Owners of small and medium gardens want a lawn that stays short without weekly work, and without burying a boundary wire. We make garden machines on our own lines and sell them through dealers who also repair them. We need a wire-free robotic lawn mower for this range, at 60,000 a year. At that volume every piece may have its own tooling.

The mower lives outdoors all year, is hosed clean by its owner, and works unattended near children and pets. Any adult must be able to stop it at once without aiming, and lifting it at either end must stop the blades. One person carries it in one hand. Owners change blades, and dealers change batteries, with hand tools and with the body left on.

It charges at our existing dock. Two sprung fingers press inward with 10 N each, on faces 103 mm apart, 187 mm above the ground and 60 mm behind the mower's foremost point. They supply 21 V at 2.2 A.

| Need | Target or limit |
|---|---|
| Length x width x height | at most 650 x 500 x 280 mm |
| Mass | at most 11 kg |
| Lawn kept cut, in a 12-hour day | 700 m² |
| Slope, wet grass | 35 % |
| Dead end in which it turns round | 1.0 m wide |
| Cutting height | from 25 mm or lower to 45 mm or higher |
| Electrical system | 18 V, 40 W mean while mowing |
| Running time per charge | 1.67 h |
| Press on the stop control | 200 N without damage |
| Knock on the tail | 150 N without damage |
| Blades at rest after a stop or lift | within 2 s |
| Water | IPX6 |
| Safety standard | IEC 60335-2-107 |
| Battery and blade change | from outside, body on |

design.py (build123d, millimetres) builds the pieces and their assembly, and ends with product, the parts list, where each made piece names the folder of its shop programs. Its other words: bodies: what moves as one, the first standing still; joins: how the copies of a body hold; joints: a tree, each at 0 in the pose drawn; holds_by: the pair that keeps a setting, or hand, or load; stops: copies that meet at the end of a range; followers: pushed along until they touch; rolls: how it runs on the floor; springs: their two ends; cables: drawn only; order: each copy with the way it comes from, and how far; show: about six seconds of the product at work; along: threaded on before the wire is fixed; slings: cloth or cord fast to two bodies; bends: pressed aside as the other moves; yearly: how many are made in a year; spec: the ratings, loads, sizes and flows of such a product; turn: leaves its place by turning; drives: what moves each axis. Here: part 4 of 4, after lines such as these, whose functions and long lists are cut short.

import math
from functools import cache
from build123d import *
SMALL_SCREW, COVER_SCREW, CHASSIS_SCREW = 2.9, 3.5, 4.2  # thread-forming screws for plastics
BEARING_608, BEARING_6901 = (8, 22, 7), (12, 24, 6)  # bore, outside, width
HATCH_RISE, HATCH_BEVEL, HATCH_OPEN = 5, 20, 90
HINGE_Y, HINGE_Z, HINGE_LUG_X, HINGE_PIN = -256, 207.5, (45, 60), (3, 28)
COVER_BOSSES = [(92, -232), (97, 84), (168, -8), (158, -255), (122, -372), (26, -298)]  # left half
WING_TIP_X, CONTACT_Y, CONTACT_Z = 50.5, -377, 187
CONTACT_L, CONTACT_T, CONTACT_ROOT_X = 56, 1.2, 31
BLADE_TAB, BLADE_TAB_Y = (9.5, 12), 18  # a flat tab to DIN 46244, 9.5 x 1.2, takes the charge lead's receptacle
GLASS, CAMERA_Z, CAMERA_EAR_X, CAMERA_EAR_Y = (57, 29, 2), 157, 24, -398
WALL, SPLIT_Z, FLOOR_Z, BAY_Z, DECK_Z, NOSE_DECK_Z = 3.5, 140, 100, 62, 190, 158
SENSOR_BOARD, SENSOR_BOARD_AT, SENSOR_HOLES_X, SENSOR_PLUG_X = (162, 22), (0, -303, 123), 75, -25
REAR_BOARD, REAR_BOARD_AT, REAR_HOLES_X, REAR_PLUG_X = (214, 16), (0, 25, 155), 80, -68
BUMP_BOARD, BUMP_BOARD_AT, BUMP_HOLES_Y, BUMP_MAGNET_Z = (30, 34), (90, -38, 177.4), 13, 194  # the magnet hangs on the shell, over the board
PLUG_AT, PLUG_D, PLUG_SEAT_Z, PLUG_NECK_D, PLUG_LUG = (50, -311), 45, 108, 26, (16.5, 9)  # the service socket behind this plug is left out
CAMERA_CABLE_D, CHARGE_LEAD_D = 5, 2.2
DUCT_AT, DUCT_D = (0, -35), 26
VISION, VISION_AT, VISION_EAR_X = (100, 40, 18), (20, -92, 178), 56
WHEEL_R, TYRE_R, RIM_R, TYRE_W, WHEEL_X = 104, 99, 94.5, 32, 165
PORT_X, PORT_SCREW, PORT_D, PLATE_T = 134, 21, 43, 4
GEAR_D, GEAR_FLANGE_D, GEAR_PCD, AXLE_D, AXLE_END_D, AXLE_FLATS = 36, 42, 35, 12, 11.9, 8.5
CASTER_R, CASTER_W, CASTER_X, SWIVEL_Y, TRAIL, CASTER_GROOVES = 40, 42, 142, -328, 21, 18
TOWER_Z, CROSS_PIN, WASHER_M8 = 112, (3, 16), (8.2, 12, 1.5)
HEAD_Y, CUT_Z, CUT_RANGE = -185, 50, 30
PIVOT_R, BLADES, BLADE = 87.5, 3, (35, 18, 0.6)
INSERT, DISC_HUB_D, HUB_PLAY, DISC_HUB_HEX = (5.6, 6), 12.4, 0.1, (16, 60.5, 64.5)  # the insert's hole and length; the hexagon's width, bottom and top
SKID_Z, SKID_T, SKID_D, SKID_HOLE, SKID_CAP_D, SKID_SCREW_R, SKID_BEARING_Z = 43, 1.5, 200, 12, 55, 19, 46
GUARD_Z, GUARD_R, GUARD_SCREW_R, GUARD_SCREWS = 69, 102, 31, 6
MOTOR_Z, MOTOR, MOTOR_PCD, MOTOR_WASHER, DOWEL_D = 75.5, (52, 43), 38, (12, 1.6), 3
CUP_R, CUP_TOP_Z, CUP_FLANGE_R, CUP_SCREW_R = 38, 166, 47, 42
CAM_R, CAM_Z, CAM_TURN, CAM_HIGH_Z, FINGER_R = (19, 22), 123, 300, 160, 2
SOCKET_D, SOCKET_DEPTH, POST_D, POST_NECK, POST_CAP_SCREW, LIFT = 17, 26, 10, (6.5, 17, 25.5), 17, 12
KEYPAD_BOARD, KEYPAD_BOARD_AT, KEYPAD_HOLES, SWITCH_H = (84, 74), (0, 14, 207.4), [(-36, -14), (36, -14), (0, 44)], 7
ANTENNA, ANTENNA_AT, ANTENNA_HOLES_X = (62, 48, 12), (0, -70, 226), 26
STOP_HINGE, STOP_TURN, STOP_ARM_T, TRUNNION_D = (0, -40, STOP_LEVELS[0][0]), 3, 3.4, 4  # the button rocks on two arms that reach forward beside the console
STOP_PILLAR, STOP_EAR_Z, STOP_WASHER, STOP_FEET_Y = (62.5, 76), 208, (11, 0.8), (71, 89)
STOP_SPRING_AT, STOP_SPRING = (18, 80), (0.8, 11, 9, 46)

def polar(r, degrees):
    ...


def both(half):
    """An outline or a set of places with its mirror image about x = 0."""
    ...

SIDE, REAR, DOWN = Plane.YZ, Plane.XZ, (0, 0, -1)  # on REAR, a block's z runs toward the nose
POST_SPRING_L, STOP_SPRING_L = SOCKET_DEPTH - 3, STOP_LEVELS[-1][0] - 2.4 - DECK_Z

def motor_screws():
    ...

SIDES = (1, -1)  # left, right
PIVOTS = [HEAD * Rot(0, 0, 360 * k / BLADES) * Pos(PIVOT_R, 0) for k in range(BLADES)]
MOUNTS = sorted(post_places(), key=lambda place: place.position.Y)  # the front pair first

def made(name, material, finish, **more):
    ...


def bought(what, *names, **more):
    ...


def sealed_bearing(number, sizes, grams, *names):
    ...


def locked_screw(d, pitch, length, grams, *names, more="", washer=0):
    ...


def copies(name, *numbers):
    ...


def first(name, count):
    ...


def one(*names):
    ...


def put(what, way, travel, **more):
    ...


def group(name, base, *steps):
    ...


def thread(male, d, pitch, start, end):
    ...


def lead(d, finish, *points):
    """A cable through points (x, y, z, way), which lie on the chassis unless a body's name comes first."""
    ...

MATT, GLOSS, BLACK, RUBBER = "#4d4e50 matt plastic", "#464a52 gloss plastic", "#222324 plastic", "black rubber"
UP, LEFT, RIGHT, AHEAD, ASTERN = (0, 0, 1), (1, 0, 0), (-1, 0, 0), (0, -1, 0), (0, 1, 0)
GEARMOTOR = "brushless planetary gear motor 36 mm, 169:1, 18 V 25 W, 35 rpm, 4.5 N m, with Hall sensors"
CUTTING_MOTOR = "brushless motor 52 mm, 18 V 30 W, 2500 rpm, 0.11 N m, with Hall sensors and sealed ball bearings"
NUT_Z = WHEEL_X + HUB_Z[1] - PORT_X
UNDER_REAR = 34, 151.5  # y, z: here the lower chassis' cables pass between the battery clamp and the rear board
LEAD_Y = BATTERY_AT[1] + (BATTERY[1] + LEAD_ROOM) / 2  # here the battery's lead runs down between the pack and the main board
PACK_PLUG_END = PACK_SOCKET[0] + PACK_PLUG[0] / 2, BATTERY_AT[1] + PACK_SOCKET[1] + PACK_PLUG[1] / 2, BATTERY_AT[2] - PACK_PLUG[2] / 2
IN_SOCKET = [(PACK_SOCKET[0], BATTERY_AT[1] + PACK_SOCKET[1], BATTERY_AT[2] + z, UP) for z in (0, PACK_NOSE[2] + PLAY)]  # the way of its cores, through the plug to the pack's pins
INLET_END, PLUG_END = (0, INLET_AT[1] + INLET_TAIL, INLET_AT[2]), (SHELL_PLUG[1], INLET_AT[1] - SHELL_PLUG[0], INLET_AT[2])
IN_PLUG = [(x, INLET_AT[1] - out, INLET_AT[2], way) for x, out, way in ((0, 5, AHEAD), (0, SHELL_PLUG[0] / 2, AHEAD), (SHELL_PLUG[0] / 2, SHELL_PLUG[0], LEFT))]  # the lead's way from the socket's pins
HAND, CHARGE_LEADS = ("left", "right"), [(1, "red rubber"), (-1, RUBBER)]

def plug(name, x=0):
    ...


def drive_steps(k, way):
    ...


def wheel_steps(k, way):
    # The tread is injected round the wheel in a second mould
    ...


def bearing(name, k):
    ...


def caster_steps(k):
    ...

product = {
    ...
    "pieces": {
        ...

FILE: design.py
        **made("Skid hub", "PA6-GF30", BLACK), **made("Skid plate", "aluminium 5052-H32", "aluminium"), **made("Skid cap", "PA6-GF30", BLACK),
        **made("Post", "PBT-GF30", BLACK), **made("Post cap", "PA6-GF30", BLACK), **made("Post spring", "stainless steel 304", "stainless steel"),
        **made("Grommet", "rubber EPDM", RUBBER), **made("Bellows", "rubber EPDM", RUBBER),
        **bought("TAPPING 2.9x9.5", "Sensor screw", "Rear board screw", "Bump board screw", "Vision screw", "Keypad screw", "Antenna screw", "Leaf screw", "Cap screw", "Wing screw", "Bezel screw", "Camera screw"),
        **bought("TAPPING 3.5x13", "Console screw", "Port screw", "Guide screw", "Knob screw", "Follower screw", "Guard screw", "Skid screw", "Cover screw", "Nose screw"),
        **bought("thread-forming screw 2.9 x 9.5, stainless, with a captive washer 11 x 0.8", "Stop screw", "Cradle screw", material="stainless steel", finish="stainless steel", grams=1.2,
                 threads=[thread(True, SMALL_SCREW, -1.1, (0, 0, 0), (0, 0, STOP_WASHER[1] - 9.5))]),
        **bought("TAPPING 4.2x16", "Chassis screw", "Clamp screw", "Battery cover screw", "Ring screw", "Bumper screw"),
        **locked_screw(3, 0.5, 8, 0.6, "Gearmotor screw", more=" and a sealing coat under its head"), **locked_screw(5, 0.8, 10, 2.3, "Axle screw"),
        **locked_screw(4, 0.7, 12, 2.8, "Motor screw", "Spindle screw", more=" and a captive washer 12 x 1.6", washer=MOTOR_WASHER[1]),
        **bought("ISO7089 M5", "Axle washer"), **bought("ISO7089 M8", "Wheel washer"), **bought("ISO7040 M8", "Wheel nut", "Swivel nut"), **bought("DIN6799 7", "Cam clip"),
        **bought("flanged plain bush 6 x 8 x 6, flange 12, plastic", "Guide bush", material="PA6", finish="#d8d2b4 plastic", grams=0.3),
        **bought("spacer washer 8.2 x 12 x 1.5", "Swivel washer", "Caster washer", material="stainless steel", finish="stainless steel", grams=0.7),
        **bought("spacer sleeve 8.2 x 12 x 14", "Swivel sleeve", material="stainless steel", finish="stainless steel", grams=6.6),
        **bought("spacer sleeve 8.2 x 12 x 16", "Axle sleeve", material="stainless steel", finish="stainless steel", grams=7.6),
        **bought("slotted spring pin ISO 8752 3 x 16", "Cross pin", material="spring steel", finish="stainless steel", grams=0.6),
        **bought("pin 5.8 x 80, stainless, ground, knurled over 12 at one end", "Guide rod", material="stainless steel", finish="stainless steel", grams=18),
        **bought("pin 3 x 28, stainless, knurled over 15 at one end", "Hinge pin", material="stainless steel", finish="stainless steel", grams=1.6),
        **bought("heat-set insert M4 x 6, brass, knurled, for a hole of 5.6", "Insert", material="brass", finish="brass", grams=0.8, threads=[thread(False, 4, 0.7, (0, 0, 0), (0, 0, -INSERT[1]))]),
        **bought("MAGNET 10x4", "Stop magnet", "Bump magnet"), **bought("MAGNET 8x4", "Lift magnet"), **bought("MAGNET 6x3", "Hatch magnet", "Shell magnet"),
        **sealed_bearing("608", BEARING_608, 12, "Swivel", "Caster", "Skid"), **sealed_bearing("6901", BEARING_6901, 11, "Axle"),
        **bought("ORING 44x2", "Port O-ring"), **bought("ORING 41x2.5", "Plug O-ring"), **bought("ORING 16x2", "Spindle O-ring"), **bought("ORING 11x1.5", "Key O-ring"), **bought("ORING 46x1.5", "Motor O-ring"),
        **bought("ORING 19x1.5", "Cap O-ring"), **bought("ORING 18x1.5", "Lens O-ring"), **bought("ORING 16x1.5", "Inlet O-ring"),
        **bought("edge trim, EPDM channel for 1.6 mm sheet, 50 long", "Edge trim", material="rubber EPDM", finish=RUBBER, grams=1),
        **bought("M12 panel socket, 8 pins of 2 A, IP67, with leads", "Inlet", material="brass", finish="nickel", grams=18,
                 threads=[thread(True, 16, 1.5, (0, 0, 0), (0, 0, -11)), thread(True, 12, 1, (0, 0, 13.5), (0, 0, 4))]),
        **bought("panel nut M16 x 1.5, 19 across flats", "Inlet nut", material="brass", finish="nickel", grams=3, threads=[thread(False, 16, 1.5, (0, 0, 0), (0, 0, 3))]),
        **bought("M12 angled plug, 8 pins of 2 A, IP67, keyed, moulded on its lead", "Shell plug", material="TPU", finish=BLACK, grams=20, threads=[thread(False, 12, 1, (0, 0, 5), (0, 0, 14))]),
        **bought("lip seal for a 12 mm shaft, 22 x 7, NBR", "Shaft seal", material="rubber NBR", finish=RUBBER, grams=5),
        **bought("sponge cord 4 mm, EPDM, joined to a ring", "Seal cord", material="foam", finish=RUBBER, grams=9),
        **bought("sponge cord 4 mm, EPDM, joined to a ring of 325", "Battery cover seal", material="foam", finish=RUBBER, grams=2),
        **bought("snap-in pressure vent 12 mm, PTFE membrane", "Vent", material="TPE", finish=BLACK, grams=2),
        **bought("window glass 57 x 29 x 2, coated", "Glass", material="glass", finish="clear", grams=8),
        **bought("sealed camera module, 5 V 0.5 W", "Camera", material="aluminium", finish=BLACK, grams=50),
        **bought("vision processor module in a finned case, 5 V 3 W", "Vision module", material="aluminium", finish="aluminium", grams=130),
        **bought("satellite receiver with patch antenna, Wi-Fi and Bluetooth, 5 V 1 W", "Antenna", material="ceramic", finish="#c9c2b0 plastic", grams=70),
        **bought("lithium-ion battery pack 18 V 5 Ah, 5S2P, with protection circuit and thermistor, a keyed socket and a pull strap", "Battery", material="plastic", finish="#2a5fa8 plastic", grams=600),
        **bought("angled plug, 3 pins of 10 A, keyed and latching, moulded on its lead", "Battery plug", material="PA6", finish=BLACK, grams=4),
        **bought(GEARMOTOR, "Gearmotor", material="steel", finish="zinc steel", grams=540,
                 threads=[thread(False, 3, 0.5, (*polar(GEAR_PCD / 2, angle), 0), (*polar(GEAR_PCD / 2, angle), -6)) for angle in range(0, 360, 90)]),
        **bought(GEARMOTOR, "Gearmotor shaft", material="steel", finish="stainless steel", grams=60, threads=[thread(True, 8, 1.25, (0, 0, NUT_Z + 13), (0, 0, NUT_Z))]),
        **bought(CUTTING_MOTOR, "Cutting motor", material="steel", finish="aluminium", grams=340,
                 threads=[thread(False, 4, 0.7, (*place, MOTOR_Z), (*place, MOTOR_Z + 8)) for place in motor_screws()]),
        **bought(CUTTING_MOTOR, "Cutting rotor", material="steel", finish="stainless steel", grams=170, threads=[thread(False, 4, 0.7, (0, 0, SKID_BEARING_Z + 0.3), (0, 0, SKID_BEARING_Z + 12))]),
    },
    "bodies": {
        "chassis": one("Lower chassis"),
        **{f"{hand} wheel": [f"{name}-{k}" for name in ("Wheel", "Tread", "Wheel liner", "Wheel cover", "Wheel washer", "Wheel nut", "Gearmotor shaft", "Axle bearing inner")] for k, hand in enumerate(HAND, 1)},
        **{f"{hand} caster": [*(f"{name}-{k}" for name in ("Caster stem", "Swivel nut", "Swivel sleeve", "Axle sleeve", "Caster washer", "Axle washer", "Axle screw")),
                              *(f"{name}-{n}" for name in ("Swivel bearing inner", "Swivel washer", "Cross pin", "Caster bearing inner") for n in (2 * k - 1, 2 * k))] for k, hand in enumerate(HAND, 1)},
        **{f"{hand} caster wheel": [f"{name}-{n}" for name in ("Caster half", "Caster bearing outer") for n in (2 * k - 1, 2 * k)] for k, hand in enumerate(HAND, 1)},
        "knob": one("Height cam", "Detent wheel", "Key O-ring", "Cam clip", "Knob", "Knob screw"),
        "head": [*one("Motor cup", "Follower", "Motor O-ring", "Cutting motor", "Guard"), *first("Follower screw", 2), *first("Motor screw", 4), *first("Guide bush", 4), *first("Guard screw", GUARD_SCREWS)],
        "disc": [*one("Disc", "Disc hub", "Cutting rotor", "Skid bearing inner", "Spindle screw"), *first("Insert", BLADES), *first("Blade screw", BLADES)],
        **{f"blade {k}": [f"Blade-{k}"] for k in range(1, BLADES + 1)},
        "skid plate": [*one("Skid hub", "Skid plate", "Skid cap", "Skid bearing outer"), *first("Skid screw", 3)],
        "shell": [*one("Shell", "Top cover", "Bumper", "Camera housing", "Left wing", "Right wing", "Bezel", "Glass", "Camera", "Lens O-ring", "Bump magnet"), *first("Cover screw", 2 * len(COVER_BOSSES)),
                  *(copy for name in ("Post", "Lift magnet", "Grommet", "Bumper screw", "Nose screw") for copy in first(name, 4)),
                  *(copy for name in ("Shell magnet", "Contact", "Wing screw", "Bezel screw", "Camera screw") for copy in first(name, 2))],
        "hatch": ["Hatch-1", *first("Hinge pin", 2), *first("Hatch magnet", 2)],
        "stop button": ["Stop button-1", *first("Stop magnet", 2)],
    },
    "joins": [
        *([f"{a}-{k}", f"{b}-{k}", how] for k in (1, 2) for a, b, how in (
            ("Tread", "Wheel", "overmould"), ("Wheel cover", "Wheel", "snap"), ("Axle bearing outer", "Motor plate", "press"), ("Axle bearing inner", "Gearmotor shaft", "press"),
            ("Shaft seal", "Motor plate", "press"), ("Wheel liner", "Wheel", "weld"))),
        *([f"Lift magnet-{k}", f"Post-{k}", "glue"] for k in range(1, 5)),
        *([f"Bellows-{k}", f"Post cap-{k}", "snap"] for k in range(1, 5)),
        *([f"Guide bush-{k}", "Motor cup-1", "press"] for k in range(1, 5)),
        *([f"{a}-{k}", f"{b}-1", how] for k in (1, 2) for a, b, how in (
            ("Guide rod", "Height guide", "press"), ("Hinge pin", "Hatch", "press"), ("Stop magnet", "Stop button", "glue"), ("Hatch magnet", "Hatch", "glue"), ("Shell magnet", "Shell", "glue"))),
        *([f"Swivel bearing outer-{k}", "Lower chassis-1", "press"] for k in range(1, 5)),
        *([f"Caster bearing outer-{k}", f"Caster half-{k}", "press"] for k in range(1, 5)),
        *([f"Cross pin-{k}", f"Caster stem-{(k + 1) // 2}", "press"] for k in range(1, 5)),
        *([f"Caster half-{k}", f"Caster half-{k + 1}", "weld"] for k in (1, 3)),  # by ultrasound; the ridge that melts in the seam is left out
        *([f"Grommet-{k}", other, "snap"] for k in range(1, 5) for other in ("Shell-1", f"Post-{k}")),
        *([f"Insert-{k}", "Disc-1", "press"] for k in range(1, BLADES + 1)),  # the knurled inserts are sunk in hot
        ["Contact-1", "Left wing-1", "overmould"], ["Contact-2", "Right wing-1", "overmould"], ["Glass-1", "Bezel-1", "glue"], ["Keypad-1", "Console-1", "glue"],
        ["Skid bearing outer-1", "Skid hub-1", "press"], ["Vent-1", "Upper chassis-1", "snap"], ["Battery pad-1", "Battery clamp-1", "glue"], ["Edge trim-1", "Main board-1", "clamp"],
        ["Battery plug-1", "Battery-1", "snap"],
        ["Disc-1", "Disc hub-1", "overmould"], ["Indicator-1", "Console-1", "glue"], ["Bump magnet-1", "Shell-1", "glue"], ["Cam clip-1", "Height cam-1", "snap"],
        ["Service plug-1", "Lower chassis-1", "snap"],  # a bayonet, shut by a quarter turn
    ],
    "joints": [
        *({"name": f"{hand} wheel", "type": "hinge", "on": "chassis", "moves": f"{hand} wheel", "at": [s * WHEEL_X, 0, WHEEL_R], "axis": [1, 0, 0]} for hand, s in zip(HAND, SIDES)),
        *({"name": f"{hand} swivel", "type": "hinge", "on": "chassis", "moves": f"{hand} caster", "at": [s * CASTER_X, SWIVEL_Y, TOWER_Z], "axis": [0, 0, 1]} for hand, s in zip(HAND, SIDES)),
        *({"name": f"{hand} caster wheel", "type": "hinge", "on": f"{hand} caster", "moves": f"{hand} caster wheel", "at": [s * CASTER_X, SWIVEL_Y + TRAIL, CASTER_R], "axis": [1, 0, 0]}
          for hand, s in zip(HAND, SIDES)),
        {"name": "height knob", "type": "hinge", "on": "chassis", "moves": "knob", "at": [0, HEAD_Y, DECK_Z], "axis": [0, 0, 1], "range": [0, CAM_TURN], "holds_by": one("Detent leaf", "Detent wheel")},
        {"name": "cutting height", "type": "slide", "on": "chassis", "moves": "head", "at": [0, HEAD_Y, CUP_TOP_Z], "axis": [0, 0, 1], "range": [-CUT_RANGE, 0]},
        {"name": "disc", "type": "hinge", "on": "head", "moves": "disc", "at": [0, HEAD_Y, MOTOR_Z], "axis": [0, 0, 1]},
        *({"name": f"blade {k}", "type": "hinge", "on": "disc", "moves": f"blade {k}", "at": [pivot.position.X, pivot.position.Y, CUT_Z], "axis": [0, 0, 1]} for k, pivot in enumerate(PIVOTS, 1)),
        {"name": "skid plate", "type": "hinge", "on": "disc", "moves": "skid plate", "at": [0, HEAD_Y, SKID_BEARING_Z], "axis": [0, 0, 1]},
        # In a collision the shell also gives 3 to 4 mm any way on its grommets' spokes; only its lift is a joint
        {"name": "shell lift", "type": "slide", "on": "chassis", "moves": "shell", "at": [0, -140, DECK_Z], "axis": [0, 0, 1], "range": [0, LIFT]},
        {"name": "hatch", "type": "hinge", "on": "shell", "moves": "hatch", "at": [0, HINGE_Y, HINGE_Z], "axis": [1, 0, 0], "range": [0, HATCH_OPEN], "holds_by": "hand"},
        {"name": "stop button", "type": "hinge", "on": "chassis", "moves": "stop button", "at": list(STOP_HINGE), "axis": [1, 0, 0], "range": [-STOP_TURN, 0]},
    ],
    "stops": [
        *({"joint": "height knob", "at": end, "between": one("Knob", "Upper chassis")} for end in (0, CAM_TURN)),
        {"joint": "shell lift", "at": 0, "between": one("Post", "Upper chassis")}, {"joint": "shell lift", "at": LIFT, "between": one("Post", "Post cap")},
        {"joint": "hatch", "at": 0, "between": one("Hatch", "Shell")}, {"joint": "hatch", "at": HATCH_OPEN, "between": one("Hatch", "Shell")},
        {"joint": "stop button", "at": 0, "between": one("Stop button", "Stop screw")}, {"joint": "stop button", "at": -STOP_TURN, "between": one("Stop button", "Upper chassis")},
    ],
    "followers": [{"joint": "cutting height", "between": one("Follower", "Height cam"), "toward": -1}],
    "bends": [[leaf, "Detent wheel-1"] for leaf in first("Detent leaf", 2)],
    "slings": [["Boot-1", "chassis", "head"], *([bellows, "chassis", "shell"] for bellows in first("Bellows", 4))],  # rubber that rolls or unfolds, and carries nothing
    "springs": [
        *({"copy": f"Post spring-{k}", "from": ["chassis", list(mount.position)], "to": ["shell", list(mount.position - (0, 0, POST_SPRING_L))]} for k, mount in enumerate(MOUNTS, 1)),
        *({"copy": f"Stop spring-{k}", "from": ["chassis", [x, y, DECK_Z]], "to": ["stop button", [x, y, DECK_Z + STOP_SPRING_L]]} for k, (x, y) in enumerate(both([STOP_SPRING_AT]), 1)),
    ],
    "drives": [
        *({"joint": f"{hand} wheel", "by": [f"Gearmotor-{k}", f"Gearmotor shaft-{k}"], "rated": 4.5, "peak": 7, "speed": 210} for k, hand in enumerate(HAND, 1)),
        {"joint": "disc", "by": one("Cutting motor", "Cutting rotor"), "rated": 0.11, "peak": 0.15, "speed": 15000},
    ],
    "rolls": {"along": [0, -1, 0], "wheels": [["left wheel", "Tread-1"], ["right wheel", "Tread-2"], ["left caster wheel", "Caster half-1"], ["right caster wheel", "Caster half-3"]]},
    # Rails: battery 18 V, 7.5 A fuse and main switch on the main board; 5 V 2 A from its step-down converter, which battery and dock each feed through a diode; 3.3 V 0.3 A from its regulator.
    # The battery's lead (plus, minus, thermistor) ends in a keyed plug in the pack's underside, just behind the battery cover.
    # The on/off key closes the main switch, and the processor holds it; the dock starts the processor even on a flat battery. Switched off, nothing draws on the battery.
    # Charging: the dock gives 21 V at 2.2 A to the two contacts, and through the shell's plug (two pins a pole), a fuse, a diode, the charge switch and a shunt to the battery.
    # The processor closes the charge switch only from 0 to 45 C at the battery's thermistor, and opens it when the current has tapered.
    # Left, right and cutting motor: each its own 8 A driver, which limits the current (wheels 2.3 A, disc 3 A), and its own shunt; the processor commutates by the Hall sensors; one 5 mm cable each.
    # Stop button: two Hall switches on the keypad board, by the keypad cable. Lift: a Hall switch under each of the four posts, by the sensor and the rear cable; the front ones trip at 6 mm.
    # Any of the six clears a latch, which brakes all motors at once and shuts the drivers within 3 s, past the processor; only the START key sets it again.
    # Collision: the bump board measures how far the shell's magnet moves, by the bump cable; wheel current and the tilt sensor on the main board back it.
    # Vision module: 5 V 0.7 A and data by its cable; it feeds the camera through the other four pins of the shell's plug.
    # Satellite receiver: 5 V 0.2 A and data by the antenna cable. Keys, lamps and buzzer: 3.3 V by the keypad cable.
    "cables": [
        lead(5, RUBBER, plug("battery"), (32, 59, 155, (-1, 0, -0.3)), (6, 68, 143, (-1, 0.3, -1)), *((-2, LEAD_Y, z, DOWN) for z in (122, 83)), (-21, LEAD_Y, PACK_PLUG_END[2], RIGHT),
             (*PACK_PLUG_END, AHEAD), *IN_SOCKET),
        *(lead(5, RUBBER, plug(f"{hand} motor"), (s * 62, UNDER_REAR[0], 146, (-s, -3, -1)), (s * 34, -14, 136, (-s, -0.5, -0.4)), (s * 15, -10, 118, (0, 0.5, -1)), (s * (PORT_X - 100), 0, WHEEL_R, (s, 0, 0)))
          for hand, s in zip(HAND, SIDES)),
        lead(5, RUBBER, plug("cutting motor"), (-40, *UNDER_REAR, AHEAD), (-36, -60, 148, AHEAD), (0, HEAD_Y + 80, 148, AHEAD), ("head", 0, HEAD_Y + 46, 156, AHEAD), ("head", 0, HEAD_Y + 26, 136, DOWN),
             ("head", 0, HEAD_Y + 25.4, MOTOR_Z + MOTOR[1] - 0.6, DOWN)),
        lead(4, RUBBER, plug("sensor"), (-92, UNDER_REAR[0], 149, AHEAD), (-92, -70, 135, AHEAD), (-92, -230, 130, AHEAD), (-45, -275, 146, (1, -1, 0)), (SENSOR_PLUG_X, SENSOR_BOARD_AT[1], SENSOR_BOARD_AT[2] + 8, DOWN)),
        lead(3, RUBBER, plug("rear"), (-34, 48, 174, (-1, -1, 0.3)), (-56, REAR_BOARD_AT[1] + 3, 178, RIGHT), (REAR_PLUG_X, REAR_BOARD_AT[1], REAR_BOARD_AT[2] + 8, DOWN)),
        lead(3, RUBBER, plug("bump"), (30, 20, 170, AHEAD), (56, -22, 176, (0.3, -1, 0.2)), (BUMP_BOARD_AT[0] - BUMP_BOARD[0] / 2, BUMP_BOARD_AT[1], BUMP_BOARD_AT[2] + 4, LEFT)),
        lead(4, RUBBER, plug("keypad"), (-5, -8, 166, AHEAD), (-4, DUCT_AT[1] - 3, 186, UP), (-3, DUCT_AT[1] - 3, 197, UP),
             (0, KEYPAD_BOARD_AT[1] - KEYPAD_BOARD[1] / 2, KEYPAD_BOARD_AT[2] + 4, ASTERN)),
        lead(3, RUBBER, plug("antenna"), (14, 10, 166, AHEAD), (4, DUCT_AT[1], 184, UP), (2, -52, 205, (0, -1, 0.5)), (0, ANTENNA_AT[1], ANTENNA_AT[2] - 4, UP)),
        lead(4, RUBBER, plug("vision"), (40, 10, 164, AHEAD), (44, VISION_AT[1] + VISION[1] / 2, 170, AHEAD)),
        lead(CAMERA_CABLE_D, RUBBER, (62, VISION_AT[1] - VISION[1] / 2, 170, AHEAD), (92, -165, 150, AHEAD), (90, -225, 136, AHEAD), (24, -268, 122, (-1, -0.6, -0.2)), (4, -296, 116, AHEAD), (*INLET_END, AHEAD)),
        lead(CAMERA_CABLE_D, RUBBER, *IN_PLUG, (*PLUG_END, LEFT), (62, -378, 128, (1, 0, 1)), (56, -374, 152, (-1, 0.3, 0.6)), ("shell", 22, -356, 160, RIGHT), ("shell", 0, CAMERA_EAR_Y + 22, CAMERA_Z + 3, AHEAD)),
        *(lead(CHARGE_LEAD_D, colour, plug("charge", 2 * s), (70 + 2 * s, UNDER_REAR[0], 151, AHEAD), (80 + 2 * s, -70, 146, AHEAD), (80 + 2 * s, -225, 144, AHEAD), (18 + 2 * s, -262, 128, (-1, -0.6, -0.3)),
               (-3 + 1.2 * s, -296, 116, AHEAD), (-4, INLET_END[1], INLET_END[2] + 1.5 * s, AHEAD)) for s, colour in CHARGE_LEADS),
        *(lead(CHARGE_LEAD_D, colour, (PLUG_END[0], PLUG_END[1] + 3.8 * s, PLUG_END[2], LEFT), (62, -378 + 4 * s, 128, (1, 0, 1)), (52, -370 + 4 * s, 154, (-1, 0.3, 0.6)), ("shell", 14, -351 - 2 * s, 168, (-1, 0, 0.3)),
               ("shell", s * 2, -355, 180, UP), ("shell", s * (CONTACT_ROOT_X - BLADE_TAB[1]), CONTACT_Y + BLADE_TAB_Y, CONTACT_Z + 1.4, (s, 0, 0))) for s, colour in CHARGE_LEADS),
    ],
    "order": [
        {"put": ["Lower chassis-1"]},
        group("plug", "Service plug-1", put("Plug O-ring-1", UP, 15)),
        {"put": ["@plug"], "turn": {"at": [*PLUG_AT, FLOOR_Z], "axis": [0, 0, 1], "angle": -90}, "from": [0, 0, -1], "travel": 25},
        group("inlet", "Inlet-1", put("Inlet O-ring-1", ASTERN, 20)), put("@inlet", AHEAD, 30), put("Inlet nut-1", ASTERN, 14),
        put("Boot-1", DOWN, 70), put("Boot ring-1", DOWN, 50), put(first("Ring screw", 12), DOWN, 30),
        group("cutting motor", one("Cutting motor", "Cutting rotor")),
        group("guide", "Height guide-1", put(first("Guide rod", 2), DOWN, 70)),
        group("cutting unit", "Motor cup-1", put(copies("Guide bush", 1, 2), DOWN, 15), put(copies("Guide bush", 3, 4), UP, 15), put("Motor O-ring-1", UP, 100), put("@cutting motor", UP, 130),
              put(first("Motor screw", 4), DOWN, 30), put("Height cam-1", UP, 60), put("Follower-1", UP, 60), put(first("Follower screw", 2), UP, 20), put("@guide", UP, 110),
              put("Key O-ring-1", UP, 40), put("Detent wheel-1", UP, 40), put("Spindle O-ring-1", UP, 35), put("Cam clip-1", ASTERN, 20), put(first("Detent leaf", 2), UP, 15), put(first("Leaf screw", 2), UP, 15)),
        put("@cutting unit", UP, 110), put(first("Guide screw", 4), UP, 30), put("Guard-1", DOWN, 40), put(first("Guard screw", GUARD_SCREWS), DOWN, 30),
        *drive_steps(1, LEFT), *drive_steps(2, RIGHT),
        put("Sensor board-1", UP, 30), put(first("Sensor screw", 2), UP, 30), put("Main board-1", UP, 70), put("Edge trim-1", UP, 15),
        group("clamp", "Battery clamp-1", put("Battery pad-1", DOWN, 30)), put("@clamp", UP, 40), put(first("Clamp screw", 2), UP, 30), put("Seal cord-1", UP, 20),
        group("console", "Console-1", put("Indicator-1", UP, 20), put("Keypad-1", UP, 15), put("Antenna-1", DOWN, 60), put(first("Antenna screw", 2), DOWN, 50), put("Keypad board-1", DOWN, 30), put(first("Keypad screw", 3), DOWN, 30)),
        group("stop button", "Stop button-1", put(first("Stop magnet", 2), DOWN, 20)),
        *(group(f"post {k}", f"Post-{k}", put(f"Lift magnet-{k}", DOWN, 10)) for k in range(1, 5)),
        *(group(f"cap {k}", f"Post cap-{k}", put(f"Cap O-ring-{k}", DOWN, 10)) for k in range(1, 5)),
        group("lid", "Upper chassis-1", put("Console gasket-1", UP, 25), put("@console", UP, 30), put(first("Console screw", 4), DOWN, 60), put("Vent-1", UP, 20),
              put(one("Vision module", "Rear board", "Bump board"), DOWN, 50), put([*first("Vision screw", 2), *first("Rear board screw", 2), *first("Bump board screw", 2)], DOWN, 50),
              put(first("Stop spring", 2), UP, 20), put("@stop button", UP, 50), put(first("Cradle screw", 2), UP, 30), put(first("Stop screw", 2), UP, 30),
              *(put(f"@post {k}", UP, 40) for k in range(1, 5)), put(first("Post spring", 4), UP, 65), *(put(f"@cap {k}", UP, 40) for k in range(1, 5)),
              put(first("Cap screw", 8), UP, 30), put(first("Bellows", 4), UP, 40)),
        put("@lid", UP, 80), put(first("Chassis screw", 14), DOWN, 30), put("Knob-1", UP, 25), put("Knob screw-1", UP, 25),
        # The hub is laid into the disc's mould, and isn't pushed in afterwards
        group("disc", "Disc-1", put("Disc hub-1", DOWN, 25), put(first("Insert", BLADES), DOWN, 10), put(first("Blade", BLADES), DOWN, 10), put(first("Blade screw", BLADES), DOWN, 15)), put("@disc", DOWN, 40),
        group("skid hub", "Skid hub-1", put(bearing("Skid bearing", 1), DOWN, 15)), put("@skid hub", DOWN, 25), put("Spindle screw-1", DOWN, 20),
        put("Skid plate-1", DOWN, 15), put("Skid cap-1", DOWN, 15), put(first("Skid screw", 3), DOWN, 20),
        *caster_steps(1), *caster_steps(2), *wheel_steps(1, LEFT), *wheel_steps(2, RIGHT),
        # Each contact is laid into its wing's mould, and isn't pushed in afterwards
        group("left wing", "Left wing-1", put("Contact-1", LEFT, 40)), group("right wing", "Right wing-1", put("Contact-2", RIGHT, 40)),
        group("eye", "Bezel-1", put("Glass-1", AHEAD, 25)), group("camera", "Camera-1", put("Lens O-ring-1", AHEAD, 15)),
        group("nose", "Camera housing-1", put("@left wing", DOWN, 90), put("@right wing", DOWN, 90), put(first("Wing screw", 2), DOWN, 80), put("@eye", AHEAD, 50), put(first("Bezel screw", 2), DOWN, 80),
              {"put": ["@camera"], "path": [[0, 12, 0], [0, 0, -80]]}, {"put": first("Camera screw", 2), "path": [[0, 14, 0], [0, 0, -80]]}),

        group("hatch", "Hatch-1", put("Hinge pin-1", LEFT, 35), put("Hinge pin-2", RIGHT, 35), put(first("Hatch magnet", 2), DOWN, 10)),
        group("body", "Shell-1", put(first("Grommet", 4), UP, 40), put(first("Shell magnet", 2), UP, 15), put("Bump magnet-1", DOWN, 15), put("@hatch", UP, 30), put("Top cover-1", UP, 60), put(first("Cover screw", 2 * len(COVER_BOSSES)), DOWN, 30), put("@nose", UP, 90),
              put(first("Nose screw", 4), DOWN, 30), put("Bumper-1", DOWN, 40), put(first("Bumper screw", 4), DOWN, 140)),
        put("@body", UP, 230),
        {"put": ["Shell plug-1"], "path": [[0, -12, 0], [0, 0, -110]]},  # it hangs on the body's lead, and is reached from below
        # The battery goes in last, with the mower on its back, and is changed the same way
        put("Battery cover seal-1", DOWN, 15), put("Battery-1", DOWN, 90), put("Battery plug-1", DOWN, 20), put("Battery cover-1", DOWN, 20), put(first("Battery cover screw", 4), DOWN, 30),
    ],
    "show": [
        {"move": {"hatch": HATCH_OPEN}, "seconds": 0.7},
        {"move": {"height knob": 200}, "seconds": 1},
        {"move": {"hatch": 0}, "seconds": 0.5},
        {"move": {"roll": 600, "disc": 2160}, "seconds": 2, "steady": True},
        {"move": {"left swivel": 180, "right swivel": -180, "disc": 2880}, "seconds": 0.6, "steady": True},
        {"move": {"roll": 300, "disc": 3960}, "seconds": 1, "steady": True},
        {"move": {"stop button": -STOP_TURN}, "seconds": 0.3},
    ],
    "spec": {"size": [590, 450, 250], "grams": 9900, "volts": 18, "watts": 40, "run_hours": 1.67, "loads": [
        {"joint": "left wheel", "newton_metres": 7}, {"joint": "height knob", "newton_metres": 3},
        {"joint": "stop button", "newtons": 200}, {"on": "Bumper-1", "newtons": 150, "way": list(AHEAD), "at": [0, 153, 100]},
    ]},
}
